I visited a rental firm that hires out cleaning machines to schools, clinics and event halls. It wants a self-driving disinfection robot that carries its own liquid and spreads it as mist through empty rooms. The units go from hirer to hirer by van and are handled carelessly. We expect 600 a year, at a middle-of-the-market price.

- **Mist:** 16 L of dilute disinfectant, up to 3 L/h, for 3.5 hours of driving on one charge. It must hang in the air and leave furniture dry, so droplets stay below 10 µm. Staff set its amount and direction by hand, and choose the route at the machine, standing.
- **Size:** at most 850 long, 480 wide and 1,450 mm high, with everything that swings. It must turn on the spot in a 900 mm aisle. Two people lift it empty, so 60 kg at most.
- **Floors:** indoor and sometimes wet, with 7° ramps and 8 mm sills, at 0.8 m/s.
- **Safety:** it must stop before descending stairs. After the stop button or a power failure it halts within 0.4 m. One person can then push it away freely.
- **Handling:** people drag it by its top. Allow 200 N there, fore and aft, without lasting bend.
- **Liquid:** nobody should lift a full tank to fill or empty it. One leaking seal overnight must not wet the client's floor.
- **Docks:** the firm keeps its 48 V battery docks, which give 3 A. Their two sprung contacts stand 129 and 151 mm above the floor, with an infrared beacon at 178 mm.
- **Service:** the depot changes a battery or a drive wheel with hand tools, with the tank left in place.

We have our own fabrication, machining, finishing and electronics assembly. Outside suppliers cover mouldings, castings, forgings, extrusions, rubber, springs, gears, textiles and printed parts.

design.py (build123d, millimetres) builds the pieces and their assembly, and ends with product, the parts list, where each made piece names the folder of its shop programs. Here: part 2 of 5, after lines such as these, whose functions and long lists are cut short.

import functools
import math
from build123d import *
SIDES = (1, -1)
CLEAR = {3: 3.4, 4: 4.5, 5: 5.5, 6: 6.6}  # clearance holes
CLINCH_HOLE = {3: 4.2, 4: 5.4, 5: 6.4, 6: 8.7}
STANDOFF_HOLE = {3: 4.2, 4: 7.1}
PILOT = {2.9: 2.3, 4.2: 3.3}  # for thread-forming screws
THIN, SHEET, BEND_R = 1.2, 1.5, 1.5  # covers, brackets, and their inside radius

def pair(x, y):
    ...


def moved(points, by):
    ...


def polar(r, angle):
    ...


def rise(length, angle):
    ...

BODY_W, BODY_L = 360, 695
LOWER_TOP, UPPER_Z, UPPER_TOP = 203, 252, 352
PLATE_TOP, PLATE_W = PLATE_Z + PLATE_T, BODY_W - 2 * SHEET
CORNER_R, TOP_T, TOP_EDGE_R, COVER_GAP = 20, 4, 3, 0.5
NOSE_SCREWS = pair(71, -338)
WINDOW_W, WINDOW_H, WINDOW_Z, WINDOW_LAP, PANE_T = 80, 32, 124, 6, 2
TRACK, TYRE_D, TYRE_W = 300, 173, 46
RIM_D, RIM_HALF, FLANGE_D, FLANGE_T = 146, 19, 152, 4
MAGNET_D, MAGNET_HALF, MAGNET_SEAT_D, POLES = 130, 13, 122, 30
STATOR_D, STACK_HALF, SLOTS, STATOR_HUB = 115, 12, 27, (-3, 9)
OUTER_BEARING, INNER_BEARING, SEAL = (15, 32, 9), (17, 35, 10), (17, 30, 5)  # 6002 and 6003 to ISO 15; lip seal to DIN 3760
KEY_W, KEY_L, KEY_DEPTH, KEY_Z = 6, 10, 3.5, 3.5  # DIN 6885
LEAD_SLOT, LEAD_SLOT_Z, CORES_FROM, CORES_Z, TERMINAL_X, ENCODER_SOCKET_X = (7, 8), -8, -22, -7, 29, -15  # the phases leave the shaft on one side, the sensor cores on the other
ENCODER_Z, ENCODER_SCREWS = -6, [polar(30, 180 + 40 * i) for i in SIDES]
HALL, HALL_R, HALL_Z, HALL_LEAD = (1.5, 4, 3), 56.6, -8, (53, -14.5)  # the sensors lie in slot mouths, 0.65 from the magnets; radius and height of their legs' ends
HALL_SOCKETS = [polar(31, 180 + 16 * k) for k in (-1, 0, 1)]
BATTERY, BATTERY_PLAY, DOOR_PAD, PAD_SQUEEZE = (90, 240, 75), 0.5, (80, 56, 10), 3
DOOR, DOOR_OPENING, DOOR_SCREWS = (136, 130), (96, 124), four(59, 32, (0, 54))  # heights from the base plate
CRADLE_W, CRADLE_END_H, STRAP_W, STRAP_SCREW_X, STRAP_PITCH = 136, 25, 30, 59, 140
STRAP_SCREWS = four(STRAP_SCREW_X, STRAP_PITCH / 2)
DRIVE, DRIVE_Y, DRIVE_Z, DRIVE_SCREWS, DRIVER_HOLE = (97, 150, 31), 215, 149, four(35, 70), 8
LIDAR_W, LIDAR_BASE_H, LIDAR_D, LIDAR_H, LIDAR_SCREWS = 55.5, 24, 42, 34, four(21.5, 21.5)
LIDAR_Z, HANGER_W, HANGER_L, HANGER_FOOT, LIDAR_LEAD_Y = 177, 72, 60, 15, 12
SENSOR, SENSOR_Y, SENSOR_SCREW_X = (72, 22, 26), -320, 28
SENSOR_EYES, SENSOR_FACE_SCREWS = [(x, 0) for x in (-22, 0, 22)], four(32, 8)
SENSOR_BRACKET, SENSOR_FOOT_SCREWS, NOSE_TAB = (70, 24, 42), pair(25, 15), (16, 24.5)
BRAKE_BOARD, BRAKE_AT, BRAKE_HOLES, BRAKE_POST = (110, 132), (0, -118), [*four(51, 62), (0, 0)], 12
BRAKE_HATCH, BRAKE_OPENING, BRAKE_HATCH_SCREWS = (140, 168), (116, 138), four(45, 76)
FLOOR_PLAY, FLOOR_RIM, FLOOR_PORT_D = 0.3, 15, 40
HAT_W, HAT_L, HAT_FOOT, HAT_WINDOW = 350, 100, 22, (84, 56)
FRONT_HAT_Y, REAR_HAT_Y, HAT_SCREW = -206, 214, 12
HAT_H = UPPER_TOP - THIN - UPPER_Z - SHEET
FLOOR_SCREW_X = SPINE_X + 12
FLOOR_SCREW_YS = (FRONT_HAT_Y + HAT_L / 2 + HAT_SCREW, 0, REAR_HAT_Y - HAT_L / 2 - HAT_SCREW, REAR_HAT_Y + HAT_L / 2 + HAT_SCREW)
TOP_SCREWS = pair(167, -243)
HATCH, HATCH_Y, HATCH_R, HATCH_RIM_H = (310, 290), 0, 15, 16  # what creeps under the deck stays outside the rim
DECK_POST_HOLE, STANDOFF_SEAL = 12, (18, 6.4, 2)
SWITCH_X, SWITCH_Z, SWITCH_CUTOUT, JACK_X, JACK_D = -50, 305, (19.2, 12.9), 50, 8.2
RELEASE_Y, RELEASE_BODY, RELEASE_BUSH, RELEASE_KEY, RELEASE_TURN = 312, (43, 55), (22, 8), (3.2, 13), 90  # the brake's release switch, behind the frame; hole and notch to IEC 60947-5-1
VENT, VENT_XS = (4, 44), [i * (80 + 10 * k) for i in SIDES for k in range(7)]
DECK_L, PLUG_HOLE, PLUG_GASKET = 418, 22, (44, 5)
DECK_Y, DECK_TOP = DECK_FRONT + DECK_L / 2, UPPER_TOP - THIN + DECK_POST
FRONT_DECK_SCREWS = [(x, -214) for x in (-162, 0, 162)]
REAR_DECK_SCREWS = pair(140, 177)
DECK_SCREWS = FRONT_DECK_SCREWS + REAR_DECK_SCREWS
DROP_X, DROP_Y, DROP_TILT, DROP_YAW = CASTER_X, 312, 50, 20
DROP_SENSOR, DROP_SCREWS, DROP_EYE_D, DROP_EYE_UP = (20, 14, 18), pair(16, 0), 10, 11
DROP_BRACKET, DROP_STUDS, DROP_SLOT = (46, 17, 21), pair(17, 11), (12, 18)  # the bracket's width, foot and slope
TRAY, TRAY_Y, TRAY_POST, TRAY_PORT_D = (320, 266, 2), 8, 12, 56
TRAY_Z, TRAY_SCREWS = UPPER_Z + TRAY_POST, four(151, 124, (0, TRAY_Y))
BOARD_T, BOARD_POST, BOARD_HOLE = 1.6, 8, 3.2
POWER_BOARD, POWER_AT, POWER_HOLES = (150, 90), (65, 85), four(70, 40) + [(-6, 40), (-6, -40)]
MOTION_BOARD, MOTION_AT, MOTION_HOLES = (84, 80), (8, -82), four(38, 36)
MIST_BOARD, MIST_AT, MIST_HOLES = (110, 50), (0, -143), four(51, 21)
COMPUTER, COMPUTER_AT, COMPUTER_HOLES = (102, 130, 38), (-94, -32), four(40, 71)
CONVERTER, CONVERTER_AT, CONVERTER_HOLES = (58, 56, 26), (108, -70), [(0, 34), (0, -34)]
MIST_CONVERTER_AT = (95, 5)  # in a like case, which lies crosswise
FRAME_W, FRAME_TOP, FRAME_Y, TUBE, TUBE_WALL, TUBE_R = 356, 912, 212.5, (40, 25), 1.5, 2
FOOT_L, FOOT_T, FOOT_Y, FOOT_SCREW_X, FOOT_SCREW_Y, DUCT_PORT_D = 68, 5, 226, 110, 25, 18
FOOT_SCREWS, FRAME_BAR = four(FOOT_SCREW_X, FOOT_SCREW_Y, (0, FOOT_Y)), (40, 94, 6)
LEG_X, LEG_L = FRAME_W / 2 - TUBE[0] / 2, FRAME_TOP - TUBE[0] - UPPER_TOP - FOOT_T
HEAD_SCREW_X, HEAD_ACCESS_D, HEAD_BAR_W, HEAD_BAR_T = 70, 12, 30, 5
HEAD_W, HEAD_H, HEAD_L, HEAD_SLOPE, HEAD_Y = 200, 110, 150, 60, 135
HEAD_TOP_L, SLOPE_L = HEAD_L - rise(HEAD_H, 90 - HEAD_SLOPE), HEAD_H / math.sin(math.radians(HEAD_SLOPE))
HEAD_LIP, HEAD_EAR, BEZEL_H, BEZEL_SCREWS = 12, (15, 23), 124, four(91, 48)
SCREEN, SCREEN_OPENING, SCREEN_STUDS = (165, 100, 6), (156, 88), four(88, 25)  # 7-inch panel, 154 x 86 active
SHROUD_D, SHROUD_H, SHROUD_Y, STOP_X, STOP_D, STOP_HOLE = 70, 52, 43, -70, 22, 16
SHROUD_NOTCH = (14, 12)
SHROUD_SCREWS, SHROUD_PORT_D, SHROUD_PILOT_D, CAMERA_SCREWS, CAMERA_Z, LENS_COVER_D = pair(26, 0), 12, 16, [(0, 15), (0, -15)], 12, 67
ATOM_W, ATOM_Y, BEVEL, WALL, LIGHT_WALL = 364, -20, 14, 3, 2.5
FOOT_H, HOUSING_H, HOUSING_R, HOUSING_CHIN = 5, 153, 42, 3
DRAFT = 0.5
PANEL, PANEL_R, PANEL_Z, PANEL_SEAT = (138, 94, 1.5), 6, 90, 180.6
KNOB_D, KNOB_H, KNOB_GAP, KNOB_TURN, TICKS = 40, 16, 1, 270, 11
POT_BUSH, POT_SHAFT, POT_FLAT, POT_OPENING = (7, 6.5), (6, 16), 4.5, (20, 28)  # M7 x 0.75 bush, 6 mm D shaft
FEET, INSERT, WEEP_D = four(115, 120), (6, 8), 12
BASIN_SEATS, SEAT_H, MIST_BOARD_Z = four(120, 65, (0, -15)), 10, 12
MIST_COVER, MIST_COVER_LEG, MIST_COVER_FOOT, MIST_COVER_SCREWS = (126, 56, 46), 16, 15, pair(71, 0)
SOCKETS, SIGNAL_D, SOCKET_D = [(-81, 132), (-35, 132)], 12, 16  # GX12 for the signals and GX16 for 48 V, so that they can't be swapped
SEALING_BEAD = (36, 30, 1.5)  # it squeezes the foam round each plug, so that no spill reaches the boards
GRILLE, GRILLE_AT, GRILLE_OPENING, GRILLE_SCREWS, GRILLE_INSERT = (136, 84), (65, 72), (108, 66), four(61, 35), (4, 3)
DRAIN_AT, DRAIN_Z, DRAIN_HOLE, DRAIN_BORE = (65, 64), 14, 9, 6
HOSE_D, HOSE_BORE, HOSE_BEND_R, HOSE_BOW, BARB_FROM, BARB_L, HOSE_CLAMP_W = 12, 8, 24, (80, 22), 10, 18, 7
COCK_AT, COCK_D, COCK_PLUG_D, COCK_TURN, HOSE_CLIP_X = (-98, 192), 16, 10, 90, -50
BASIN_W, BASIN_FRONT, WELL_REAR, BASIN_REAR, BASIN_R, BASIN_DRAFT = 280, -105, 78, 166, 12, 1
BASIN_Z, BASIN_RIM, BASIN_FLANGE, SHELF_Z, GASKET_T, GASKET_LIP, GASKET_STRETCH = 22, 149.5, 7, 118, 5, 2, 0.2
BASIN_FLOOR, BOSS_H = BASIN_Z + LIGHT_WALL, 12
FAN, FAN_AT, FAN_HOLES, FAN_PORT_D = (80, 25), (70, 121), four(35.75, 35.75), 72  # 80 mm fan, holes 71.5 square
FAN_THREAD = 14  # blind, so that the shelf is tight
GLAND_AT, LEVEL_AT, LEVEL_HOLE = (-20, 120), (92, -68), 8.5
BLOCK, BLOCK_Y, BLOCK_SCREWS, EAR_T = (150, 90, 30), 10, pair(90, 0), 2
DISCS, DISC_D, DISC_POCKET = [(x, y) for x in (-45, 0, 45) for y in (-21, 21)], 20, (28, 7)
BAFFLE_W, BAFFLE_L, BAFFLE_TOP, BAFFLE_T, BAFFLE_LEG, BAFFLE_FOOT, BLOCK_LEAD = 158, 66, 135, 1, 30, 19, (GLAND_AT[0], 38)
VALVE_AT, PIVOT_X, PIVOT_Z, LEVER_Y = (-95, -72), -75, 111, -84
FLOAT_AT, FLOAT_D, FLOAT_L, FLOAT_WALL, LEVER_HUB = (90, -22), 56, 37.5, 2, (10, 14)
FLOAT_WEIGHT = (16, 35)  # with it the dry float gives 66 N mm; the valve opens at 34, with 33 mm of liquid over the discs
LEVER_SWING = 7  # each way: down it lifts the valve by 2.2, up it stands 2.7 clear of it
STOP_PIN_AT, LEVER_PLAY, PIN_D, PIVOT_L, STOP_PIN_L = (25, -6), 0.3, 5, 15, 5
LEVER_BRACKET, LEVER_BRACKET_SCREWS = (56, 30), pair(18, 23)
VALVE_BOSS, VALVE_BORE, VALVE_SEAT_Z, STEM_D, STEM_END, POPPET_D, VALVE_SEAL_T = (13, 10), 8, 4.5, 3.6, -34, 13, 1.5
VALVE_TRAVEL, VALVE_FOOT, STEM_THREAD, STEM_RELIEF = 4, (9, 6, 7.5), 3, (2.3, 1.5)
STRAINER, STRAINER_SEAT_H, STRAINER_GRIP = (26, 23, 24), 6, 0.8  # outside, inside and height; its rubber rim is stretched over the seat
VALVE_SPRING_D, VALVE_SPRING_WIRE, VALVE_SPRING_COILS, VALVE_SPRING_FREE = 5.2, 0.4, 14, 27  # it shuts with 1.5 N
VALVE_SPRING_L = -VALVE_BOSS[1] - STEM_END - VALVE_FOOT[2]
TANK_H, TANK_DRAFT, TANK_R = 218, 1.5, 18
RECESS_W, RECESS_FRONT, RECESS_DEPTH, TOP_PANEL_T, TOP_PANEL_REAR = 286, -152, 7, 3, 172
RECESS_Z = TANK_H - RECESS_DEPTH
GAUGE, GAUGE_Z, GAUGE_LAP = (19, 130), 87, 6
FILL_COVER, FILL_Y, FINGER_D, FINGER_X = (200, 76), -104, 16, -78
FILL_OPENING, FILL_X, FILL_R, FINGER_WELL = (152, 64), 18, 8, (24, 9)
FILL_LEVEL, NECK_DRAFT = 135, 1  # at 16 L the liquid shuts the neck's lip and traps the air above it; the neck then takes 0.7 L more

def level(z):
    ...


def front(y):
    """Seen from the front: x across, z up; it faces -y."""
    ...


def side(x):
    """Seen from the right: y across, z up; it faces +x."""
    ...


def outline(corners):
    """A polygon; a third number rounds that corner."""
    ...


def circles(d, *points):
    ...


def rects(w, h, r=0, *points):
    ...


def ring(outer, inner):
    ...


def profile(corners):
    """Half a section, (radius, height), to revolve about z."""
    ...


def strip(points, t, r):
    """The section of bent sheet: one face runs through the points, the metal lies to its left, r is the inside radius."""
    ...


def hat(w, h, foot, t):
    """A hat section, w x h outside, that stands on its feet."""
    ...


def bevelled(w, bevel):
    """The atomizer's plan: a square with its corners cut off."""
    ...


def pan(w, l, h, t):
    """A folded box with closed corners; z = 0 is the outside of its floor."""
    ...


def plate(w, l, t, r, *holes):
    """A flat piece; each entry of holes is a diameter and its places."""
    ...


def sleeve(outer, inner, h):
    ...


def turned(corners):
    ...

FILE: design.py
def make_hall_sensor():
    """Its legs are bent inward between two coils."""
    r, z = HALL_LEAD
    with BuildPart() as p:
        extrude(level(HALL_Z) * rects(*HALL[:2], 0, (HALL_R, 0)), -HALL[2])
        extrude(front(0) * strip([(r, z), (HALL_R, z), (HALL_R, HALL_Z - 1)], 0.4, 0.5), 1.5, both=True)
    return p.part


def make_magnet_ring():
    with BuildPart() as p:
        with BuildSketch():
            add(ring(MAGNET_D - 0.05, MAGNET_SEAT_D))
            with PolarLocations(STATOR_D / 2 + 2.5, POLES):
                Rectangle(4, 10.5)
        extrude(amount=MAGNET_HALF, both=True)
    return p.part


def make_tyre():
    r, lip = TYRE_D / 2, FLANGE_D / 2 + 0.2
    half = [(RIM_D / 2, RIM_HALF), (lip, RIM_HALF), (lip, TYRE_W / 2), (r, TYRE_W / 2, 7), (r, 9), (r - 2, 8.5), (r - 2, 6.5), (r, 6)]
    return turned([*half, *[(c[0], -c[1], *c[2:]) for c in half[::-1]]])


def make_shaft_seal():
    bore, outer, w = SEAL[0] / 2, SEAL[1] / 2, SEAL[2]
    return turned([(bore + 1, 0), (outer, 0), (outer, w), (outer - 1.5, w), (outer - 1.5, 1.5), (bore + 2, 1.5), (bore + 2, w - 0.5), (bore + 1, w - 0.5), (bore, w - 1.5)])


def make_key():
    with BuildPart() as p:
        extrude(side(0) * rects(KEY_W, KEY_L, KEY_W), -KEY_W)
    return p.part


def make_encoder_board():
    with BuildPart() as p:
        with BuildSketch():
            add(ring(67, 36))
            Polygon((0, 0), polar(80, 125), polar(80, 235), align=None, mode=Mode.INTERSECT)
        extrude(amount=-BOARD_T)
        extrude(circles(BOARD_HOLE, *ENCODER_SCREWS), -BOARD_T, mode=Mode.SUBTRACT)
        extrude(level(-BOARD_T) * rects(5, 6, 0, (-24, 0)), -1.4)
        extrude(level(-BOARD_T - 1) * rects(5, 9, 0, (ENCODER_SOCKET_X - 2.5, 0)), 4)
        extrude(level(-BOARD_T) * rects(3, 3, 0, *HALL_SOCKETS), -1.4)
    return p.part


# Battery, drive, brake board, lidar and sensors

def make_battery_cradle():
    """The pack slides in under the straps; the door's pad presses it against the end."""
    end = -BATTERY[1] / 2 - SHEET
    with BuildPart() as p:
        extrude(side(0) * strip([(end, CRADLE_END_H), (end, 0), (BATTERY[1] / 2, 0)], SHEET, BEND_R), CRADLE_W / 2, both=True)
        extrude(circles(CLEAR[4], *STRAP_SCREWS), SHEET, mode=Mode.SUBTRACT)
        extrude(rects(60, 180, 10), SHEET, mode=Mode.SUBTRACT)
    return p.part


def make_battery_strap():
    w = BATTERY[0] + 2 * (SHEET + BATTERY_PLAY)
    with BuildPart() as p:
        extrude(front(0) * hat(w, BATTERY[2] + BATTERY_PLAY + SHEET, (CRADLE_W - w) / 2, SHEET), STRAP_W / 2, both=True)
        extrude(circles(CLEAR[4], *pair(STRAP_SCREW_X, 0)), SHEET, mode=Mode.SUBTRACT)
    return p.part


def make_battery_door():
    with BuildPart() as p:
        extrude(rects(*DOOR, 6, (0, DOOR[1] / 2 + 2)), SHEET)
        extrude(circles(CLEAR[4], *DOOR_SCREWS), SHEET, mode=Mode.SUBTRACT)
    return p.part


BATTERY_PLUG = (0, BATTERY[1] / 2 - 20, BATTERY[2] + 8)


def make_battery():
    with BuildPart() as p:
        extrude(rects(*BATTERY[:2]), BATTERY[2])
        fillet(p.edges(), 4)
        extrude(level(BATTERY[2]) * rects(16, 9, 2, BATTERY_PLUG[:2]), BATTERY_PLUG[2] - BATTERY[2])
    return p.part


DRIVE_PLUGS = {"supply": (34, 50), "left": (11, 50), "right": (-11, 50), "can": (-34, 50), "brake": (0, 33)}
PLUG_H = 8


def make_servo_drive():
    with BuildPart() as p:
        extrude(rects(*DRIVE[:2], 3), 3)
        extrude(rects(DRIVE[0], DRIVE[1] - 22, 2), DRIVE[2])
        extrude(circles(CLEAR[4], *DRIVE_SCREWS), 3, mode=Mode.SUBTRACT)
        extrude(level(DRIVE[2]) * rects(20, 12, 1, *DRIVE_PLUGS.values()), PLUG_H)
        extrude(level(DRIVE[2]) * rects(3, 70, 0, *[(8 * k, -15) for k in range(-5, 6)]), -2, mode=Mode.SUBTRACT)
    return p.part


def make_brake_board():
    return plate(*BRAKE_BOARD, BOARD_T, 0, (BOARD_HOLE, BRAKE_HOLES))


def make_brake_hatch():
    """It carries the brake board. With four screws out it comes down 60 on its leads, and bares the relays and the motors' plugs."""
    return plate(*BRAKE_HATCH, SHEET, 6, (CLEAR[4], BRAKE_HATCH_SCREWS), (STANDOFF_HOLE[3], BRAKE_HOLES))


def make_lidar_hanger():
    """It hangs by its feet under the front cover, and comes off with it."""
    h = LOWER_TOP - TOP_T - LIDAR_Z + SHEET
    with BuildPart() as p:
        extrude(front(0) * hat(HANGER_W, h, HANGER_FOOT, SHEET), HANGER_L / 2, both=True)
        extrude(level(h) * circles(CLINCH_HOLE[3], *LIDAR_SCREWS), -SHEET, mode=Mode.SUBTRACT)
        extrude(level(h) * circles(16, (0, -LIDAR_LEAD_Y)), -SHEET, mode=Mode.SUBTRACT)
    return p.part


def make_lidar_base():
    with BuildPart() as p:
        extrude(rects(LIDAR_W, LIDAR_W, 5), LIDAR_BASE_H)
        chamfer(p.edges().group_by(Axis.Z)[-1], 1)
        extrude(circles(CLEAR[3], *LIDAR_SCREWS), LIDAR_BASE_H, mode=Mode.SUBTRACT)
        extrude(level(LIDAR_BASE_H) * circles(6.4, *LIDAR_SCREWS), -2, mode=Mode.SUBTRACT)
        extrude(level(LIDAR_BASE_H) * circles(20), -6, mode=Mode.SUBTRACT)
    return p.part


def make_lidar_head():
    with BuildPart() as p:
        revolve(profile([(0, -6), (9.95, -6), (9.95, 0.5), (LIDAR_D / 2, 0.5), (LIDAR_D / 2, LIDAR_H, 3), (0, LIDAR_H)]), Axis.Z)
        extrude(front(2.5 - LIDAR_D / 2) * circles(10, *pair(6.5, 20)), 5, mode=Mode.SUBTRACT)
    return p.part


def make_sensor_bracket():
    """Its two arms pass the lidar, and prop the front cover's nose."""
    (w, foot, h), (arm, tab), top = SENSOR_BRACKET, NOSE_TAB, LOWER_TOP - TOP_T - PLATE_TOP
    inner, outer = NOSE_SCREWS[0][0] - arm / 2, NOSE_SCREWS[0][0] + arm / 2
    half = [(w / 2, 0), (w / 2, 10), (outer, h, 6), (outer, top), (inner, top), (inner, h + 12, 6), (inner - 16, h, 6)]
    with BuildPart() as p:
        extrude(side(0) * strip([(-tab, top - SHEET), (0, top - SHEET), (0, 0), (foot, 0)], SHEET, BEND_R), outer, both=True)
        extrude(front(0) * outline([*half, *[(-c[0], *c[1:]) for c in half[::-1]]]), tab + foot, both=True, mode=Mode.INTERSECT)
        extrude(level(top) * circles(CLINCH_HOLE[4], *moved(NOSE_SCREWS, (0, -SENSOR_Y))), -SHEET, mode=Mode.SUBTRACT)
        extrude(circles(CLEAR[4], *SENSOR_FOOT_SCREWS), SHEET, mode=Mode.SUBTRACT)
        extrude(front(0) * circles(CLEAR[3], *pair(SENSOR_SCREW_X, WINDOW_Z - PLATE_TOP)), -SHEET, mode=Mode.SUBTRACT)
        extrude(front(0) * circles(14, (0, WINDOW_Z - PLATE_TOP)), -SHEET, mode=Mode.SUBTRACT)
    return p.part


def make_docking_sensor():
    with BuildPart() as p:
        extrude(front(0) * rects(SENSOR[0], SENSOR[2], 5), SENSOR[1])
        extrude(front(-SENSOR[1]) * circles(11, *SENSOR_EYES), -2, mode=Mode.SUBTRACT)
        extrude(front(-SENSOR[1]) * circles(3, *SENSOR_FACE_SCREWS), -6, mode=Mode.SUBTRACT)
        extrude(front(0) * circles(3, *pair(SENSOR_SCREW_X, 0)), 6, mode=Mode.SUBTRACT)
    return p.part


DROP_SEAT = Rot(-DROP_TILT, 0, 0) * Pos(0, -DROP_EYE_UP, SHEET)
DROP_CORNERS = [Rot(0, 0, end) * Pos(i * DROP_X, -DROP_Y) * Rot(0, 0, i * DROP_YAW) for end in (0, 180) for i in SIDES]
DROP_SLOT_Y = -DROP_EYE_UP / math.cos(math.radians(DROP_TILT)) - rise(SHEET / 2, DROP_TILT)


def make_drop_bracket():
    """Its slope overhangs the slot in the upper floor, toward -y."""
    w, foot, slope = DROP_BRACKET
    with BuildPart() as p:
        extrude(side(0) * strip([polar(slope, 180 - DROP_TILT), (0, 0), (foot, 0)], SHEET, BEND_R), w / 2, both=True)
        extrude(circles(CLEAR[3], *DROP_STUDS), SHEET, mode=Mode.SUBTRACT)
        extrude(Plane(DROP_SEAT) * circles(DROP_EYE_D), -SHEET, mode=Mode.SUBTRACT)
        extrude(Plane(DROP_SEAT) * circles(CLINCH_HOLE[3], *DROP_SCREWS), -SHEET, mode=Mode.SUBTRACT)
    return p.part


def make_drop_sensor():
    """It looks along -z. The level floor is 410 away; from 520 it reports a drop, so the crest of an 8 degree ramp passes, and a step of 75 doesn't."""
    w, l, h = DROP_SENSOR
    with BuildPart() as p:
        add(plate(2 * DROP_SCREWS[0][0] + 10, l, 2, 4, (CLEAR[3], DROP_SCREWS)))
        extrude(rects(w, l, 2), h)
        extrude(circles(DROP_EYE_D - 2), 1, mode=Mode.SUBTRACT)
    return p.part


# Upper tier

def make_upper_floor():
    inset = 2 * (THIN + FLOOR_PLAY)
    with BuildPart() as p:
        add(pan(BODY_W - inset, BODY_L - inset, FLOOR_RIM, SHEET))
        extrude(circles(CLEAR[5], *[at for y in FLOOR_SCREW_YS for at in pair(FLOOR_SCREW_X, y)]), SHEET, mode=Mode.SUBTRACT)
        extrude(circles(STANDOFF_HOLE[4], *TRAY_SCREWS), SHEET, mode=Mode.SUBTRACT)
        extrude(circles(FLOOR_PORT_D), SHEET, mode=Mode.SUBTRACT)
        for corner in DROP_CORNERS:
            extrude(Plane(corner) * rects(*DROP_SLOT, DROP_SLOT[0], (0, DROP_SLOT_Y)), SHEET, mode=Mode.SUBTRACT)
            extrude(Plane(corner) * circles(3, *DROP_STUDS), SHEET, mode=Mode.SUBTRACT)
    return p.part


def bulkhead(y, deck_screws):
    """A hat beam across the upper tier; it carries the cover and the deck."""
    with BuildPart() as p:
        extrude(side(0) * hat(HAT_L, HAT_H, HAT_FOOT, SHEET), HAT_W / 2, both=True)
        extrude(front(0) * rects(*HAT_WINDOW, 12, *[(x, HAT_H / 2) for x in (-110, 0, 110)]), HAT_L, both=True, mode=Mode.SUBTRACT)
        extrude(circles(CLEAR[5], *[at for row in FLOOR_SCREW_YS if abs(row - y) < HAT_L for at in pair(FLOOR_SCREW_X, row - y)]), SHEET, mode=Mode.SUBTRACT)
        extrude(level(HAT_H) * circles(STANDOFF_HOLE[4], *moved(deck_screws, (0, -y))), -SHEET, mode=Mode.SUBTRACT)
    return p.part


def make_front_bulkhead():
    with BuildPart() as p:
        add(bulkhead(FRONT_HAT_Y, FRONT_DECK_SCREWS))
        extrude(level(HAT_H) * circles(CLINCH_HOLE[4], *moved(TOP_SCREWS, (0, -FRONT_HAT_Y))), -SHEET, mode=Mode.SUBTRACT)
    return p.part


def make_rear_bulkhead():
    with BuildPart() as p:
        add(bulkhead(REAR_HAT_Y, REAR_DECK_SCREWS))
        extrude(level(HAT_H) * circles(CLEAR[6], *moved(FOOT_SCREWS, (0, -REAR_HAT_Y))), -SHEET, mode=Mode.SUBTRACT)
        extrude(level(HAT_H) * circles(DUCT_PORT_D, (0, FRAME_Y - REAR_HAT_Y)), -SHEET, mode=Mode.SUBTRACT)
    return p.part


FRAME_BAR_THREADS = [(0, FOOT_Y - REAR_HAT_Y + i * FOOT_SCREW_Y) for i in SIDES]


def make_frame_bar():
    """Two lie across the rear bulkhead, and lead a push on the frame into its walls."""
    return plate(*FRAME_BAR, 2, (6, FRAME_BAR_THREADS))

def make_upper_cover():
    back, z = front(BODY_L / 2), SWITCH_Z - UPPER_TOP
    with BuildPart() as p:
        add(pan(BODY_W, BODY_L, UPPER_Z - UPPER_TOP, THIN))
        extrude(rects(*HATCH, HATCH_R, (0, HATCH_Y)), -THIN, mode=Mode.SUBTRACT)
        extrude(circles(CLEAR[4], *TOP_SCREWS), -THIN, mode=Mode.SUBTRACT)
        extrude(circles(DECK_POST_HOLE, *DECK_SCREWS), -THIN, mode=Mode.SUBTRACT)
        extrude(circles(8, *FOOT_SCREWS), -THIN, mode=Mode.SUBTRACT)
        extrude(circles(DUCT_PORT_D + 2, (0, FRAME_Y)), -THIN, mode=Mode.SUBTRACT)
        extrude(circles(RELEASE_BUSH[0] + 0.3, (0, RELEASE_Y)), -THIN, mode=Mode.SUBTRACT)
        extrude(rects(*RELEASE_KEY, 0, (0, RELEASE_Y - RELEASE_KEY[1] / 2)), -THIN, mode=Mode.SUBTRACT)
        extrude(back * rects(*SWITCH_CUTOUT, 0, (SWITCH_X, z)), THIN, mode=Mode.SUBTRACT)
        extrude(back * circles(JACK_D, (JACK_X, z)), THIN, mode=Mode.SUBTRACT)
        extrude(back * rects(*VENT, VENT[0], *[(x, z) for x in VENT_XS]), THIN, mode=Mode.SUBTRACT)
    return p.part


def make_standoff_seal():
    """It is squeezed between a deck standoff and the cover's hole."""
    flange, bore, t = STANDOFF_SEAL
    plug = DECK_POST_HOLE / 2 + 0.2
    return turned([(bore / 2, -THIN), (plug, -THIN), (plug, 0), (flange / 2, 0), (flange / 2, t), (bore / 2, t)])


def make_hatch_rim():
    """A strip that lines the hatch; it is welded tight all round, and across its ends."""
    x, y = HATCH[0] / 2, HATCH[1] / 2
    with BuildPart() as p:
        extrude(strip([(-0.2, y), (-x, y), (-x, -y), (x, -y), (x, y), (0.2, y)], THIN, HATCH_R - THIN), HATCH_RIM_H)
    return p.part


def make_deck():
    """It lifts off with the atomizer, and bares the boards."""
    atomizer = (0, ATOM_Y - DECK_Y)
    with BuildPart() as p:
        add(pan(BODY_W, DECK_L, UPPER_TOP - DECK_TOP, SHEET))
        extrude(circles(CLEAR[4], *moved(DECK_SCREWS, (0, -DECK_Y))), -SHEET, mode=Mode.SUBTRACT)
        extrude(circles(CLEAR[5], *moved(FEET, atomizer)), -SHEET, mode=Mode.SUBTRACT)
        extrude(circles(PLUG_HOLE, *moved(SOCKETS, atomizer)), -SHEET, mode=Mode.SUBTRACT)
    return p.part


TRAY_BOARD_HOLES = moved(POWER_HOLES, POWER_AT) + moved(MOTION_HOLES, MOTION_AT)
TRAY_UNIT_HOLES = moved(COMPUTER_HOLES, COMPUTER_AT) + moved(CONVERTER_HOLES, CONVERTER_AT) + moved([(-y, x) for x, y in CONVERTER_HOLES], MIST_CONVERTER_AT)


def make_board_tray():
    holes = [(CLEAR[4], TRAY_SCREWS), (STANDOFF_HOLE[3], TRAY_BOARD_HOLES), (CLINCH_HOLE[4], TRAY_UNIT_HOLES), (TRAY_PORT_D, [(0, 0)])]
    return plate(*TRAY, 5, *[(d, moved(points, (0, -TRAY_Y))) for d, points in holes])


def make_power_board():
    return plate(*POWER_BOARD, BOARD_T, 0, (BOARD_HOLE, POWER_HOLES))


def make_motion_board():
    return plate(*MOTION_BOARD, BOARD_T, 0, (BOARD_HOLE, MOTION_HOLES))


def make_mist_board():
    return plate(*MIST_BOARD, BOARD_T, 0, (BOARD_HOLE, MIST_HOLES))


COMPUTER_PLUGS = {"supply": (38, -48), "motion": (38, -28), "lidar": (38, 20), "camera": (38, 36), "screen": (38, 52)}


def make_computer():
    w, l, h = COMPUTER
    with BuildPart() as p:
        extrude(rects(w, l + 24, 3), 2)
        extrude(rects(w, l, 4), h)
        extrude(circles(CLEAR[4], *COMPUTER_HOLES), 2, mode=Mode.SUBTRACT)
        extrude(level(h) * rects(4, l, 0, *[(7 * k - 42, 0) for k in range(10)]), -10, mode=Mode.SUBTRACT)
        extrude(level(h) * rects(14, 8, 1, *COMPUTER_PLUGS.values()), 2)
    return p.part


CONVERTER_PLUGS = {"in": (16, 18), "computer": (-16, -14), "motion": (-16, 14)}
MIST_CONVERTER_PLUGS = {"in": (16, -18), "out": (-16, 18)}


def converter_case(plugs):
    w, l, h = CONVERTER
    with BuildPart() as p:
        extrude(rects(20, l + 24, 5), 2)
        extrude(rects(w, l, 4), h)
        extrude(circles(CLEAR[4], *CONVERTER_HOLES), 2, mode=Mode.SUBTRACT)
        extrude(level(h) * rects(3, l, 0, (-6, 0), (0, 0), (6, 0)), -6, mode=Mode.SUBTRACT)
        extrude(level(h) * rects(10, 8, 1, *plugs.values()), 2)
    return p.part


def make_converter():
    return converter_case(CONVERTER_PLUGS)


def make_mist_converter():
    return converter_case(MIST_CONVERTER_PLUGS)


# Frame

def tube(length):
    with BuildPart() as p:
        extrude(rects(*TUBE, TUBE_R), length)
        extrude(rects(TUBE[0] - 2 * TUBE_WALL, TUBE[1] - 2 * TUBE_WALL, TUBE_R - TUBE_WALL), length, mode=Mode.SUBTRACT)
    return p.part


def make_frame_leg():
    return tube(LEG_L)


CROSSBAR_L = FRAME_W - 2 * TUBE[0]


def make_crossbar():
    """It lies along z, with its top toward +x."""
    with BuildPart() as p:
        add(tube(CROSSBAR_L))
        screws = [(0, CROSSBAR_L / 2 + i * HEAD_SCREW_X) for i in SIDES]
        extrude(side(0) * circles(DUCT_PORT_D, (0, CROSSBAR_L / 2)), TUBE[0], both=True, mode=Mode.SUBTRACT)
        extrude(side(0) * circles(CLEAR[5], *screws), TUBE[0], mode=Mode.SUBTRACT)
        extrude(side(0) * circles(HEAD_ACCESS_D, *screws), -TUBE[0], mode=Mode.SUBTRACT)
    return p.part


def make_frame_corner():
    with BuildPart() as p:
        with BuildSketch():
            Circle(TUBE[0])
            Rectangle(TUBE[0], TUBE[0], align=Align.MIN, mode=Mode.INTERSECT)
        extrude(amount=TUBE[1])
    return p.part


def make_frame_foot():
    legs = FRAME_Y - FOOT_Y
    return plate(FRAME_W + 4, FOOT_L, FOOT_T, 6, (CLEAR[6], moved(FOOT_SCREWS, (0, -FOOT_Y))), (DUCT_PORT_D + 1, [(0, legs)]), (8, pair(LEG_X, legs)))


# Head; its origin is the middle of its lower front edge

HEAD_BACK = Plane((0, (HEAD_L + HEAD_TOP_L) / 2, HEAD_H / 2), x_dir=(-1, 0, 0), z_dir=(0, *polar(1, 90 - HEAD_SLOPE)))
HEAD_SEAT_Y = FRAME_Y - HEAD_Y


def make_head_shell():
    dy, dz = polar(HEAD_EAR[1], 180 - HEAD_SLOPE)
    path = [(HEAD_TOP_L - dy, HEAD_H - dz), (HEAD_TOP_L, HEAD_H), (0, HEAD_H), (0, 0), (HEAD_L, 0), (HEAD_L + dy, dz)]
    with BuildPart() as p:
        extrude(side(0) * strip(path, THIN, BEND_R), HEAD_W / 2 - THIN, both=True)
        extrude(HEAD_BACK * rects(HEAD_W - 2 * (THIN + HEAD_EAR[0]), SLOPE_L - 2 * HEAD_LIP, 1), -THIN, mode=Mode.SUBTRACT)
        extrude(HEAD_BACK * circles(CLINCH_HOLE[3], *BEZEL_SCREWS), -THIN, mode=Mode.SUBTRACT)
        extrude(circles(CLEAR[5], *pair(HEAD_SCREW_X, HEAD_SEAT_Y)), THIN, mode=Mode.SUBTRACT)
        extrude(circles(DUCT_PORT_D, (0, HEAD_SEAT_Y)), THIN, mode=Mode.SUBTRACT)
        extrude(level(HEAD_H) * circles(CLINCH_HOLE[3], *moved(SHROUD_SCREWS, (0, SHROUD_Y))), -THIN, mode=Mode.SUBTRACT)
        extrude(level(HEAD_H) * circles(SHROUD_PILOT_D + 0.4, (0, SHROUD_Y)), -THIN, mode=Mode.SUBTRACT)
        extrude(level(HEAD_H) * circles(STOP_HOLE + 0.2, (STOP_X, SHROUD_Y)), -THIN, mode=Mode.SUBTRACT)
    return p.part


def make_head_bar():
    """It runs from cheek to cheek over the crossbar, and takes the head's screws."""
    return plate(HEAD_W - 2 * THIN, HEAD_BAR_W, HEAD_BAR_T, 2, (5, pair(HEAD_SCREW_X, 0)), (DUCT_PORT_D, [(0, 0)]))


def make_head_cheek():
    r = BEND_R + THIN
    with BuildPart() as p:
        extrude(outline([(0, 0, r), (HEAD_L, 0, r), (HEAD_TOP_L, HEAD_H, r), (0, HEAD_H, r)]), THIN)
    return p.part


def make_bezel():
    with BuildPart() as p:
        add(plate(HEAD_W, BEZEL_H, THIN, 2, (CLEAR[3], BEZEL_SCREWS), (3, SCREEN_STUDS)))
        extrude(rects(*SCREEN_OPENING, 1), THIN, mode=Mode.SUBTRACT)
    return p.part


def make_screen():
    with BuildPart() as p:
        extrude(rects(*SCREEN[:2], 1), -SCREEN[2])
        extrude(rects(14, 10, 2, *SCREEN_STUDS), -SHEET)
        extrude(circles(CLEAR[3], *SCREEN_STUDS), -SHEET, mode=Mode.SUBTRACT)
    return p.part


def make_display_board():
    with BuildPart() as p:
        extrude(rects(110, 56, 2), -BOARD_T)
        extrude(level(-BOARD_T) * rects(16, 16, 0, (-30, 5), (30, 8)), -2)
        extrude(level(-BOARD_T) * rects(15, 10, 0, (0, 12)), -6)
    return p.part


NOTCH_Y = 5 - SHROUD_D / 2


def shroud_notch():
    with BuildPart() as p:
        extrude(rects(SHROUD_NOTCH[0], 10, 0, (0, NOTCH_Y - 5)), SHROUD_NOTCH[1], taper=1)
    return p.part


def make_shroud_plug():
    """It shuts the notch against the mist."""
    with BuildPart() as p:
        extrude(rects(SHROUD_NOTCH[0] + 0.2, 4.5, 0.5, (0, NOTCH_Y - 2.4)), SHROUD_NOTCH[1])
    return p.part


def make_camera_shroud():
    r, foot, seat = SHROUD_D / 2, SHROUD_D / 2 - rise(SHROUD_H, DRAFT), SHROUD_H - PANE_T
    with BuildPart() as p:
        revolve(profile([(SHROUD_PORT_D / 2, -2), (SHROUD_PILOT_D / 2 - 0.3, -2), (SHROUD_PILOT_D / 2, 0), (foot, 0), (r, SHROUD_H), (LENS_COVER_D / 2 + 0.1, SHROUD_H), (LENS_COVER_D / 2 + 0.1, seat), (r - LIGHT_WALL, seat),
                         (foot - LIGHT_WALL, LIGHT_WALL, 1), (SHROUD_PORT_D / 2, LIGHT_WALL)]), Axis.Z)
        extrude(circles(CLEAR[3], *SHROUD_SCREWS), LIGHT_WALL, mode=Mode.SUBTRACT)
        add(shroud_notch(), mode=Mode.SUBTRACT)
        extrude(level(LIGHT_WALL) * circles(6.6, *CAMERA_SCREWS), CAMERA_Z - LIGHT_WALL, taper=1)
        extrude(level(CAMERA_Z) * circles(PILOT[2.9] + 0.1, *CAMERA_SCREWS), LIGHT_WALL - CAMERA_Z, taper=0.55, mode=Mode.SUBTRACT)
    return p.part


def make_lens_cover():
    with BuildPart() as p:
        extrude(circles(LENS_COVER_D), PANE_T)
    return p.part


def make_camera():
    with BuildPart() as p:
        add(plate(38, 38, BOARD_T, 2, (BOARD_HOLE, CAMERA_SCREWS)))
        extrude(level(BOARD_T) * rects(17, 17, 1), 9)
        revolve(profile([(0, 10), (6, 10), (6, 22), (9, 24), (9, 33), (6, 33), (0, 35)]), Axis.Z)
    return p.part


def make_stop_switch():
    r = STOP_HOLE / 2
    return turned([(0, -34), (r - 1, -34), (r - 1, -12), (r, -12), (r, 0), (r + 2, 0), (r + 2, 3), (r - 1, 4), (r - 1, 6), (0, 6)])


def make_stop_mushroom():
    return turned([(0, 6), (6, 6), (STOP_D / 2, 8), (STOP_D / 2, 11.5, 2), (0, 13)])


# Atomizer housing

def housing_section(inset, edge, y):
    """The housing seen from the front, inset by a wall; edge is 1 on the flat front and back, inside the bevel, and 0 on the full body."""
    x = ATOM_W / 2 - inset - edge * (BEVEL - 0.6 * inset)
    low, r = inset + edge * HOUSING_CHIN, HOUSING_R - inset - edge * BEVEL / 2
    lean = math.copysign(DRAFT, -y)
    top, foot = HOUSING_H + 10, x - rise(HOUSING_H - low, DRAFT)
    face = outline([(-foot, low - HOUSING_H, r), (foot, low - HOUSING_H, r), (x + rise(10, DRAFT), top - HOUSING_H), (-x - rise(10, DRAFT), top - HOUSING_H)])
    return Pos(0, y, HOUSING_H) * Rot(lean, 0, 0) * (Plane.XZ * face)


@functools.cache
def housing_body(inset=0):
    """The solid housing, or with a wall's inset the room inside it; both run 10 past the seam."""
    face, full = ATOM_W / 2 - inset, ATOM_W / 2 - BEVEL - 0.4 * inset
    with BuildPart() as p:
        loft([housing_section(inset, 1, -face), housing_section(inset, 0, -full), housing_section(inset, 0, full), housing_section(inset, 1, face)], ruled=True)
    return p.part


def housing_pockets():
    """Hollows under the housing: screw pockets for the basin, and holes for the inserts."""
    with BuildPart() as p:
        extrude(circles(11, *BASIN_SEATS), SEAT_H - WALL, taper=3)
        extrude(level(-FOOT_H) * circles(INSERT[0], *FEET), INSERT[1] + 2)
    return p.part


def housing_front_openings(reach=WALL):
    """The control panel's seat, and the way through for the potentiometer; they run out by `reach`."""
    with BuildPart() as p:
        extrude(front(-PANEL_SEAT) * rects(PANEL[0] + 0.4, PANEL[1] + 0.4, PANEL_R, (0, PANEL_Z)), reach)
        extrude(front(-PANEL_SEAT) * rects(*POT_OPENING, 4, (0, PANEL_Z - 3)), -2 * WALL)
    return p.part


def housing_back_openings(reach=0):
    back = front(ATOM_W / 2 + reach)
    with BuildPart() as p:
        for opening in (rects(*GRILLE_OPENING, 4, GRILLE_AT), circles(GRILLE_INSERT[0], *moved(GRILLE_SCREWS, GRILLE_AT)), circles(HOSE_D + 0.4, (DRAIN_AT[0], DRAIN_Z))):
            extrude(back * opening, 2 * WALL + reach)
    return p.part


def sealing_bead():
    outer, inner, h = SEALING_BEAD[0] / 2, SEALING_BEAD[1] / 2, SEALING_BEAD[2]
    return turned([(inner - 0.2, 1), (inner, -h), (outer, -h), (outer + 0.2, 1)])


MIST_BOSSES = moved(MIST_HOLES + MIST_COVER_SCREWS, MIST_AT)


def make_housing():
    with BuildPart() as p:
        add(housing_body())
        add(housing_body(WALL), mode=Mode.SUBTRACT)
        split(bisect_by=level(HOUSING_H), keep=Keep.BOTTOM)
        extrude(level(1) * circles(12, *FEET), -FOOT_H - 1, taper=1)
        extrude(level(WALL - 1) * circles(12, *FEET), 6, taper=1)
        extrude(level(WALL) * circles(16.5, *BASIN_SEATS), SEAT_H - WALL, taper=3)
        add(housing_pockets(), mode=Mode.SUBTRACT)
        extrude(circles(CLEAR[4], *BASIN_SEATS), SEAT_H, mode=Mode.SUBTRACT)
        extrude(level(WALL) * circles(6.6, *MIST_BOSSES), MIST_BOARD_Z - WALL, taper=1)
        extrude(level(MIST_BOARD_Z) * circles(PILOT[2.9] + 0.1, *MIST_BOSSES), WALL - MIST_BOARD_Z, taper=0.55, mode=Mode.SUBTRACT)
        with Locations(*SOCKETS):
            add(sealing_bead())
        for d, at in zip((SIGNAL_D, SOCKET_D), SOCKETS):
            extrude(circles(d + 0.3, at), 2 * WALL, mode=Mode.SUBTRACT)
        extrude(circles(WEEP_D), 2 * WALL, mode=Mode.SUBTRACT)
        add(housing_front_openings(), mode=Mode.SUBTRACT)
        add(housing_back_openings(), mode=Mode.SUBTRACT)
    return p.part


def roof(w, l, h, t, leg, foot, screws, hole):
    """A sheet on two narrow legs."""
    with BuildPart() as p:
        extrude(front(0) * hat(w, h, foot, t), leg / 2, both=True)
        extrude(level(h) * rects(w - 2 * (BEND_R + t), l, 8), -t)
        extrude(circles(hole, *screws), t, mode=Mode.SUBTRACT)
    return p.part


def make_mist_cover():
    """It keeps drips and fingers off the board while the tank is away; the leads pass beside its legs."""
    return roof(*MIST_COVER, SHEET, MIST_COVER_LEG, MIST_COVER_FOOT, MIST_COVER_SCREWS, CLEAR[3])


TICK_ANGLES = [90 + KNOB_TURN * (k / (TICKS - 1) - 0.5) for k in range(TICKS)]
TICK_FROM, TICK_TO, TICK_DEPTH = 24, 29, 0.3


def make_control_panel():
    with BuildPart() as p:
        add(plate(*PANEL, PANEL_R, (POT_BUSH[0] + 0.3, [(0, 0)])))
        with BuildSketch(level(PANEL[2])):
            with Locations(*[Rot(0, 0, a) * Pos((TICK_FROM + TICK_TO) / 2, 0) for a in TICK_ANGLES]):
                Rectangle(TICK_TO - TICK_FROM, 0.4)
        extrude(amount=-TICK_DEPTH, mode=Mode.SUBTRACT)
    return p.part


KNOB_BOSS_Z, KNOB_SCREW_Z, KNOB_LUG, KNOB_KEY_HOLE = POT_BUSH[1] - PANEL[2] - KNOB_GAP + 1, 9, (7, 9), 3.2
FLAT_Y = POT_SHAFT[0] / 2 - POT_FLAT


def knob_blank():
    r, top, ceiling = KNOB_D / 2, KNOB_D / 2 - rise(KNOB_H, 2), KNOB_H - LIGHT_WALL
    with BuildPart() as p:
        revolve(profile([(r - 2, 0), (r, 0), (top, KNOB_H, 2.5), (0, KNOB_H), (0, ceiling), (top - 2, ceiling, 1)]), Axis.Z)
        extrude(level(ceiling) * circles(10), KNOB_BOSS_Z - ceiling, taper=1)
        extrude(level(ceiling) * rects(*KNOB_LUG, 1, (0, -KNOB_LUG[1] / 2)), KNOB_BOSS_Z - ceiling, taper=1)
        extrude(level(KNOB_BOSS_Z) * circles(POT_SHAFT[0] + 0.3), ceiling - KNOB_BOSS_Z, taper=0.55, mode=Mode.SUBTRACT)
        extrude(level(KNOB_H) * rects(1.2, 7, 1, (0, 12)), -0.5, mode=Mode.SUBTRACT)
    return p.part


def make_knob():
    """A set screw from below bears on the shaft's flat."""
    with BuildPart() as p:
        add(knob_blank())
        extrude(front(0) * circles(3, (0, KNOB_SCREW_Z)), KNOB_D, mode=Mode.SUBTRACT)
        extrude(front(-KNOB_LUG[1] - 1) * circles(KNOB_KEY_HOLE, (0, KNOB_SCREW_Z)), KNOB_D, mode=Mode.SUBTRACT)
    return p.part


def make_potentiometer():
    with BuildPart() as p:
        extrude(circles(17), -9)
        extrude(level(-2) * rects(15, 10, 0, (0, -9)), -BOARD_T)
        extrude(circles(POT_BUSH[0]), POT_BUSH[1])
        extrude(circles(POT_SHAFT[0] + 0.05), POT_BUSH[1], mode=Mode.SUBTRACT)
    return p.part


def make_potentiometer_shaft():
    with BuildPart() as p:
        extrude(circles(POT_SHAFT[0]), POT_SHAFT[1])
        extrude(level(POT_BUSH[1]) * rects(POT_SHAFT[0], 2, 0, (0, FLAT_Y - 1)), POT_SHAFT[1], mode=Mode.SUBTRACT)
    return p.part


def make_grille():
    w, h = GRILLE_OPENING
    with BuildPart() as p:
        add(plate(*GRILLE, LIGHT_WALL, 6, (CLEAR[3], GRILLE_SCREWS)))
        extrude(rects(w / 3 - 4, 4, 1, *[(i * w / 3, 7.5 * (k - 3.5)) for i in (-1, 0, 1) for k in range(8)]), LIGHT_WALL, mode=Mode.SUBTRACT)
        extrude(rects(2, h - 2, 0, *pair(w / 6, 0)), -WALL, taper=2)
    return p.part


def panel_socket(d):
    r = d / 2
    return turned([(0, -2), (r - 2, -2), (r - 2, -9), (r, -9), (r, -2), (r + 2, -2), (r + 2, 0), (r, 0), (r, 9), (r - 3, 9), (r - 3, 12), (0, 12)])


def cable_plug(d):
    r = d / 2
    return turned([(0, -2), (r - 2, -2), (r - 2, -9), (r, -9), (r, -3), (r + 1.5, -3), (r + 1.5, -14), (r - 1, -14), (r - 1, -28), (r - 3, -36), (0, -36)])


# Basin

def basin_plan(inset, rear):
    return rects(BASIN_W - 2 * inset, rear - BASIN_FRONT - 2 * inset, BASIN_R - inset, (0, (rear + BASIN_FRONT) / 2))


@functools.cache
def basin_body(inset=0):
    """The well and the fan's shelf as one solid, or with a wall's inset the room inside them."""
    with BuildPart() as p:
        extrude(level(BASIN_RIM) * basin_plan(inset, BASIN_REAR), BASIN_Z + inset - BASIN_RIM, taper=BASIN_DRAFT)
        fillet(p.edges().group_by(Axis.Z)[0], 6 - inset)
        step = [(WELL_REAR - inset - rise(SHELF_Z, BASIN_DRAFT), 0), (2 * BASIN_REAR, 0), (2 * BASIN_REAR, SHELF_Z - LIGHT_WALL + inset), (WELL_REAR - inset, SHELF_Z - LIGHT_WALL + inset, 1 + inset)]
        extrude(side(0) * outline(step), BASIN_W, both=True, mode=Mode.SUBTRACT)
    return p.part


LEVER_BRACKET_AT = (PIVOT_X + STOP_PIN_AT[0] / 2, LEVER_Y - LEVER_PLAY - SHEET)
BASIN_BOSSES = moved(BLOCK_SCREWS, (0, BLOCK_Y)) + moved(LEVER_BRACKET_SCREWS, LEVER_BRACKET_AT)
BOSS_TOP = BASIN_FLOOR + BOSS_H


def basin_lip():
    """The gasket is stretched round it."""
    with BuildPart() as p:
        extrude(level(BASIN_RIM) * basin_plan(0, BASIN_REAR), GASKET_LIP, taper=BASIN_DRAFT)
        extrude(level(BASIN_RIM) * basin_plan(LIGHT_WALL, BASIN_REAR), GASKET_LIP, taper=-BASIN_DRAFT, mode=Mode.SUBTRACT)
    return p.part


def fan_pilots():
    with BuildPart() as p:
        extrude(level(SHELF_Z - LIGHT_WALL) * circles(PILOT[4.2] + 0.1, *moved(FAN_HOLES, FAN_AT)), FAN_THREAD, taper=0.55)
    return p.part


def make_basin():
    with BuildPart() as p:
        add(basin_body())
        extrude(level(BASIN_RIM) * basin_plan(-BASIN_FLANGE, BASIN_REAR), -LIGHT_WALL)
        add(basin_body(LIGHT_WALL), mode=Mode.SUBTRACT)
        add(basin_lip())
        extrude(level(BASIN_Z) * circles(9, *BASIN_SEATS), SEAT_H - BASIN_Z, taper=1)
        extrude(level(SEAT_H) * circles(PILOT[4.2] + 0.1, *BASIN_SEATS), BASIN_Z - SEAT_H, taper=0.55, mode=Mode.SUBTRACT)
        extrude(level(BASIN_FLOOR) * circles(9, *BASIN_BOSSES), BOSS_H, taper=1)
        extrude(level(BOSS_TOP) * circles(PILOT[4.2] + 0.1, *BASIN_BOSSES), -BOSS_H - 0.5, taper=0.55, mode=Mode.SUBTRACT)
        extrude(level(SHELF_Z) * circles(FAN_PORT_D + 4.4, FAN_AT), 8, taper=1)
        extrude(level(SHELF_Z + 8) * circles(FAN_PORT_D, FAN_AT), -8 - LIGHT_WALL, taper=1, mode=Mode.SUBTRACT)
        extrude(level(SHELF_Z) * circles(8, *moved(FAN_HOLES, FAN_AT)), FAN_THREAD, taper=1)
        add(fan_pilots(), mode=Mode.SUBTRACT)
        extrude(level(SHELF_Z) * circles(12.3, GLAND_AT), -LIGHT_WALL, mode=Mode.SUBTRACT)
        extrude(level(BASIN_Z) * circles(LEVEL_HOLE, LEVEL_AT), LIGHT_WALL, mode=Mode.SUBTRACT)
        extrude(level(BASIN_Z) * circles(DRAIN_HOLE, DRAIN_AT), LIGHT_WALL, mode=Mode.SUBTRACT)
    return p.part


def make_basin_gasket():
    with BuildPart() as p:
        extrude(basin_plan(-BASIN_FLANGE, BASIN_REAR), GASKET_T)
        extrude(basin_plan(GASKET_STRETCH, BASIN_REAR), GASKET_T, mode=Mode.SUBTRACT)
    return p.part


BARB_END = BARB_FROM + BARB_L


def barb():
    """A hose tail along +y; the hose is stretched over its ridge."""
    r = HOSE_BORE / 2
    with BuildPart() as p:
        revolve(outline([(0, 0), (r + 1.5, 0), (r + 1.5, BARB_FROM), (r + 0.1, BARB_FROM), (r + 0.1, BARB_END - 6), (r + 0.5, BARB_END - 6), (r - 0.2, BARB_END), (0, BARB_END)]), Axis.Y)
    return p.part


def make_drain_nipple():
    """z = 0 is the hose's axis; its pilot ends flush with the basin's floor."""
    seat, top, pilot = BASIN_Z - DRAIN_Z, BASIN_FLOOR - DRAIN_Z, DRAIN_HOLE / 2 - 0.1
    with BuildPart() as p:
        revolve(profile([(0, -6.5), (6.5, -6.5, 2), (6.5, seat - 2), (9, seat - 2), (9, seat), (pilot, seat), (pilot, top), (0, top)]), Axis.Z)
        add(barb())
        extrude(level(top) * circles(DRAIN_BORE + 0.5), -top - DRAIN_BORE / 2 - 0.5, mode=Mode.SUBTRACT)
        extrude(front(0) * circles(DRAIN_BORE), -BARB_END, mode=Mode.SUBTRACT)
    return p.part


def make_drain_hose():
    (x, y), (cock_x, cock_y) = DRAIN_AT, COCK_AT
    with BuildPart() as p:
        with BuildLine() as way:
            FilletPolyline((x, y + BARB_FROM), (x, cock_y + HOSE_BOW[1]), (x - HOSE_BOW[0], cock_y), (cock_x + BARB_FROM, cock_y), radius=HOSE_BEND_R)
        sweep(front(y + BARB_FROM) * Pos(x, 0) * ring(HOSE_D, HOSE_BORE), way.wire())
    return p.part


def make_hose_clamp():
    """Round the y axis; its ear is pinched shut at the side."""
    with BuildPart() as p:
        extrude(front(0) * ring(HOSE_D + 0.6, HOSE_D - 0.6), HOSE_CLAMP_W / 2, both=True)
        extrude(front(0) * rects(3, 5, 1, (HOSE_D / 2 + 1.4, 0)), HOSE_CLAMP_W / 2, both=True)
    return p.part


def make_drain_cock():
    with BuildPart() as p:
        extrude(circles(COCK_D), COCK_D / 2, both=True)
        with PolarLocations(0, 2):
            add(barb())
        extrude(level(2 - COCK_D / 2) * circles(COCK_PLUG_D + 0.05), COCK_D, mode=Mode.SUBTRACT)
        extrude(front(0) * circles(DRAIN_BORE), BARB_END, both=True, mode=Mode.SUBTRACT)
    return p.part


def make_cock_handle():
    """With its plug; it stands across the hose, shut."""
    with BuildPart() as p:
        extrude(level(2 - COCK_D / 2) * circles(COCK_PLUG_D), COCK_D)
        extrude(level(COCK_D / 2 + 2) * rects(18, 5, 2), 10)
        extrude(side(0) * circles(DRAIN_BORE), COCK_D, both=True, mode=Mode.SUBTRACT)
    return p.part


def make_hose_clip():
    """Round the y axis; it stands on the deck."""
    foot = -DRAIN_Z - FOOT_H
    with BuildPart() as p:
        extrude(level(foot) * rects(16, 25, 2), 2)
        extrude(rects(5, 10), foot)
        extrude(front(0) * circles(HOSE_D + 3), 5, both=True)
        extrude(front(0) * circles(HOSE_D), 5, both=True, mode=Mode.SUBTRACT)
        extrude(rects(HOSE_D - 1.4, 10), HOSE_D, mode=Mode.SUBTRACT)
    return p.part


def make_transducer_block():
    with BuildPart() as p:
        extrude(rects(*BLOCK[:2], 12), BLOCK[2])
        fillet(p.edges().group_by(Axis.Z)[-1], 3)
        extrude(level(BOSS_H) * rects(2 * BLOCK_SCREWS[0][0] + 14, 20, 5), EAR_T)
        extrude(level(BOSS_H) * circles(CLEAR[4], *BLOCK_SCREWS), EAR_T, mode=Mode.SUBTRACT)
        extrude(level(BLOCK[2]) * circles(DISC_POCKET[0], *DISCS), -DISC_POCKET[1], mode=Mode.SUBTRACT)
        extrude(level(BLOCK[2]) * circles(8, BLOCK_LEAD), 6)
    return p.part


def make_disc_seal():
    return turned([(DISC_D / 2 - 2, 0), (DISC_POCKET[0] / 2, 0), (DISC_POCKET[0] / 2, 3.6), (DISC_D / 2, 3.6), (DISC_D / 2, 2.3), (DISC_D / 2 - 2, 2.3)])


def make_disc():
    return turned([(0, 1.8), (DISC_D / 2, 1.8), (DISC_D / 2, 3), (0, 3)])


def make_disc_ring():
    with BuildPart() as p:
        revolve(profile([(DISC_D / 2 - 2, 3), (DISC_POCKET[0] / 2, 3), (DISC_POCKET[0] / 2, DISC_POCKET[1]), (DISC_D / 2, DISC_POCKET[1])]), Axis.Z)
        extrude(level(DISC_POCKET[1]) * rects(DISC_POCKET[0] - 3, 2.5), -1.5, mode=Mode.SUBTRACT)
    return p.part


def make_baffle():
    return roof(BAFFLE_W, BAFFLE_L, BAFFLE_TOP - BOSS_TOP - EAR_T, BAFFLE_T, BAFFLE_LEG, BAFFLE_FOOT, BLOCK_SCREWS, CLEAR[4])


def make_fan_frame():
    w, h = FAN
    with BuildPart() as p:
        extrude(rects(w, w, 4), -h)
        extrude(circles(w - 4), -h, mode=Mode.SUBTRACT)
        extrude(circles(4.4, *FAN_HOLES), -h, mode=Mode.SUBTRACT)
        with BuildSketch():
            Circle(16)
            Rectangle(w - 2, 4)
            Rectangle(4, w - 2)
        extrude(amount=-3)
        extrude(circles(20), -18)
    return p.part


def make_fan_rotor():
    with BuildPart() as blade:
        extrude(Plane((14, 0, -14), x_dir=(0, *polar(1, 45)), z_dir=(1, 0, 0)) * rects(22, 1.2), 22)
    with BuildPart() as p:
        revolve(profile([(0, -18), (10.05, -18), (10.05, -4), (17, -4), (17, -24, 2), (0, -24)]), Axis.Z)
        with PolarLocations(0, 7):
            add(blade.part)
    return p.part


def make_level_switch():
    """Two floats on one stem: the lower one opens the circuit when the basin runs dry, the upper one when it floods."""
    floats = [corner for z in (36, 70) for corner in ((4, z), (11, z, 2), (11, z + 22, 2), (4, z + 22), (4, z + 24), (7, z + 24), (7, z + 26), (4, z + 26))]
    return turned([(0, -12), (4, -12), (4, 1), (8, 1), (8, 5), (4, 5), *floats, (4, 98), (0, 98)])

# Float valve

def make_lever_bracket():
    w, foot = LEVER_BRACKET
    pins = moved([(0, 0), STOP_PIN_AT], (PIVOT_X - LEVER_BRACKET_AT[0], PIVOT_Z - BOSS_TOP))
    with BuildPart() as p:
        extrude(side(0) * strip([(0, PIVOT_Z - BOSS_TOP + 9), (0, 0), (foot, 0)], SHEET, BEND_R), w / 2, both=True)
        extrude(circles(CLEAR[4], *LEVER_BRACKET_SCREWS), SHEET, mode=Mode.SUBTRACT)
        extrude(front(0) * circles(CLEAR[3], *pins), -SHEET, mode=Mode.SUBTRACT)
    return p.part


FLOAT_LID_D = FLOAT_D - 2 * rise(FLOAT_L, 1)


def make_float_lever():
    """It lies in its xy plane, pivot at the origin; +y points down in the robot."""
    flip = lambda point: (point[0], -point[1])
    swing = math.radians(LEVER_SWING) * math.hypot(*STOP_PIN_AT)
    finger = (VALVE_AT[0] - PIVOT_X, PIVOT_Z - (HOUSING_H + STEM_END - LEVER_PLAY - 4))
    with BuildPart() as p:
        with BuildSketch():
            SlotCenterPoint((finger[0] / 2, finger[1] / 2), finger, 7)
            SlotCenterPoint((FLOAT_AT[0] / 2, -FLOAT_AT[1] / 2), flip(FLOAT_AT), 18)
        extrude(amount=FLOAT_WALL)
        extrude(circles(FLOAT_D, flip(FLOAT_AT)), FLOAT_L, taper=1)
        extrude(level(FLOAT_L) * circles(FLOAT_LID_D - 3, flip(FLOAT_AT)), FLOAT_WALL - FLOAT_L, taper=0.7, mode=Mode.SUBTRACT)
        extrude(level(FLOAT_WALL) * circles(FLOAT_WEIGHT[0] + 4, flip(FLOAT_AT)), 12, taper=1)
        extrude(level(FLOAT_WALL) * circles(FLOAT_WEIGHT[0] + 0.3, flip(FLOAT_AT)), 12, taper=-0.55, mode=Mode.SUBTRACT)
        extrude(level(FLOAT_WALL) * circles(LEVER_HUB[0]), LEVER_HUB[1] - FLOAT_WALL, taper=1)
        extrude(circles(8.3, finger), 18, taper=0.7)
        extrude(level(18) * circles(4.6, finger), FLOAT_WALL - 18, taper=1, mode=Mode.SUBTRACT)
        extrude(circles(PIN_D + 0.3), LEVER_HUB[1], taper=-0.55, mode=Mode.SUBTRACT)
        extrude(circles(PIN_D + 2 * swing, flip(STOP_PIN_AT)), FLOAT_WALL, mode=Mode.SUBTRACT)
    return p.part


def make_float_lid():
    with BuildPart() as p:
        extrude(circles(FLOAT_LID_D), FLOAT_WALL)
    return p.part


POPPET_HEAD, POPPET_T = VALVE_SEAT_Z + VALVE_SEAL_T, 3


STEM_SHOULDER, VALVE_FOOT_TOP = STEM_END + VALVE_FOOT[2], -VALVE_BOSS[1] - VALVE_TRAVEL
STEM_TIP = [(STEM_THREAD / 2 - 0.3, STEM_END), (STEM_THREAD / 2, STEM_END + 0.3)]


def make_poppet():
    r, head, neck, relief = STEM_D / 2, POPPET_D / 2, STEM_RELIEF[0] / 2, STEM_SHOULDER - STEM_RELIEF[1]
    return turned([(0, STEM_END), *STEM_TIP, (STEM_THREAD / 2, relief), (neck, relief), (neck, STEM_SHOULDER), (r, STEM_SHOULDER),
                   (r, POPPET_HEAD), (head, POPPET_HEAD), (head, POPPET_HEAD + POPPET_T), (0, POPPET_HEAD + POPPET_T)])


def make_valve_foot():
    """It screws onto the stem, up to the shoulder."""
    outer, cup, bore = VALVE_FOOT[0] / 2, VALVE_FOOT[1] / 2, STEM_THREAD / 2
    return turned([(bore, STEM_END), (outer, STEM_END), (outer, VALVE_FOOT_TOP - 0.3), (outer - 0.3, VALVE_FOOT_TOP), (cup, VALVE_FOOT_TOP), (cup, STEM_SHOULDER), (bore, STEM_SHOULDER)])


def make_strainer():
    """A thimble over the valve; the mesh in its windows is left out"""
    outer, inner, h = STRAINER
    with BuildPart() as p:
        revolve(profile([(inner / 2, 0), (outer / 2, 0), (outer / 2, h, 2), (0, h), (0, h - 1.5), (inner / 2, h - 1.5)]), Axis.Z)
        with BuildSketch(level(2)):
            with PolarLocations(outer / 2, 4):
                Rectangle(8, 12)
        extrude(amount=h - 6, mode=Mode.SUBTRACT)
    return p.part


def make_valve_spring():
    return sleeve(VALVE_SPRING_D, VALVE_SPRING_D - 2 * VALVE_SPRING_WIRE, VALVE_SPRING_L)


# Tank

TANK_FRONT = Plane((0, rise(GAUGE_Z, TANK_DRAFT) - ATOM_W / 2, GAUGE_Z), x_dir=(1, 0, 0), z_dir=(0, *polar(1, 180 - TANK_DRAFT)))


@functools.cache
def tank_body(inset=0):
    """The solid tank, or with a wall's inset the room inside it."""
    x, y = RECESS_W / 2 + inset, RECESS_FRONT - inset
    with BuildPart() as p:
        extrude(bevelled(ATOM_W - 2 * inset, BEVEL - 0.6 * inset), TANK_H - inset, taper=TANK_DRAFT)
        fillet(p.edges().group_by(Axis.Z)[-1], TANK_R - inset)
        extrude(level(RECESS_Z - inset) * outline([(-x, ATOM_W), (-x, y, 6 + inset), (x, y, 6 + inset), (x, ATOM_W)]), RECESS_DEPTH + 1, taper=-5, mode=Mode.SUBTRACT)
    return p.part


def floor_plan(play):
    return bevelled(ATOM_W - WALL - 2 * play, BEVEL - 0.3 * WALL - 0.6 * play)


def gauge_slot(reach=0):
    with BuildPart() as p:
        extrude(front(-ATOM_W / 2 - reach) * rects(GAUGE[0] + 0.4, GAUGE[1] + 0.6, GAUGE[0], (0, GAUGE_Z)), -10 - reach)
    return p.part


def finger_well():
    with BuildPart() as p:
        extrude(level(RECESS_Z) * circles(FINGER_WELL[0], (FINGER_X, FILL_Y)), -FINGER_WELL[1], taper=5)
    return p.part


def fill_neck(wall=0):
    """The neck's bore, or with a wall its outside."""
    with BuildPart() as p:
        extrude(level(RECESS_Z) * rects(FILL_OPENING[0] + 2 * wall, FILL_OPENING[1] + 2 * wall, FILL_R + wall, (FILL_X, FILL_Y)), FILL_LEVEL - RECESS_Z, taper=NECK_DRAFT)
    return p.part
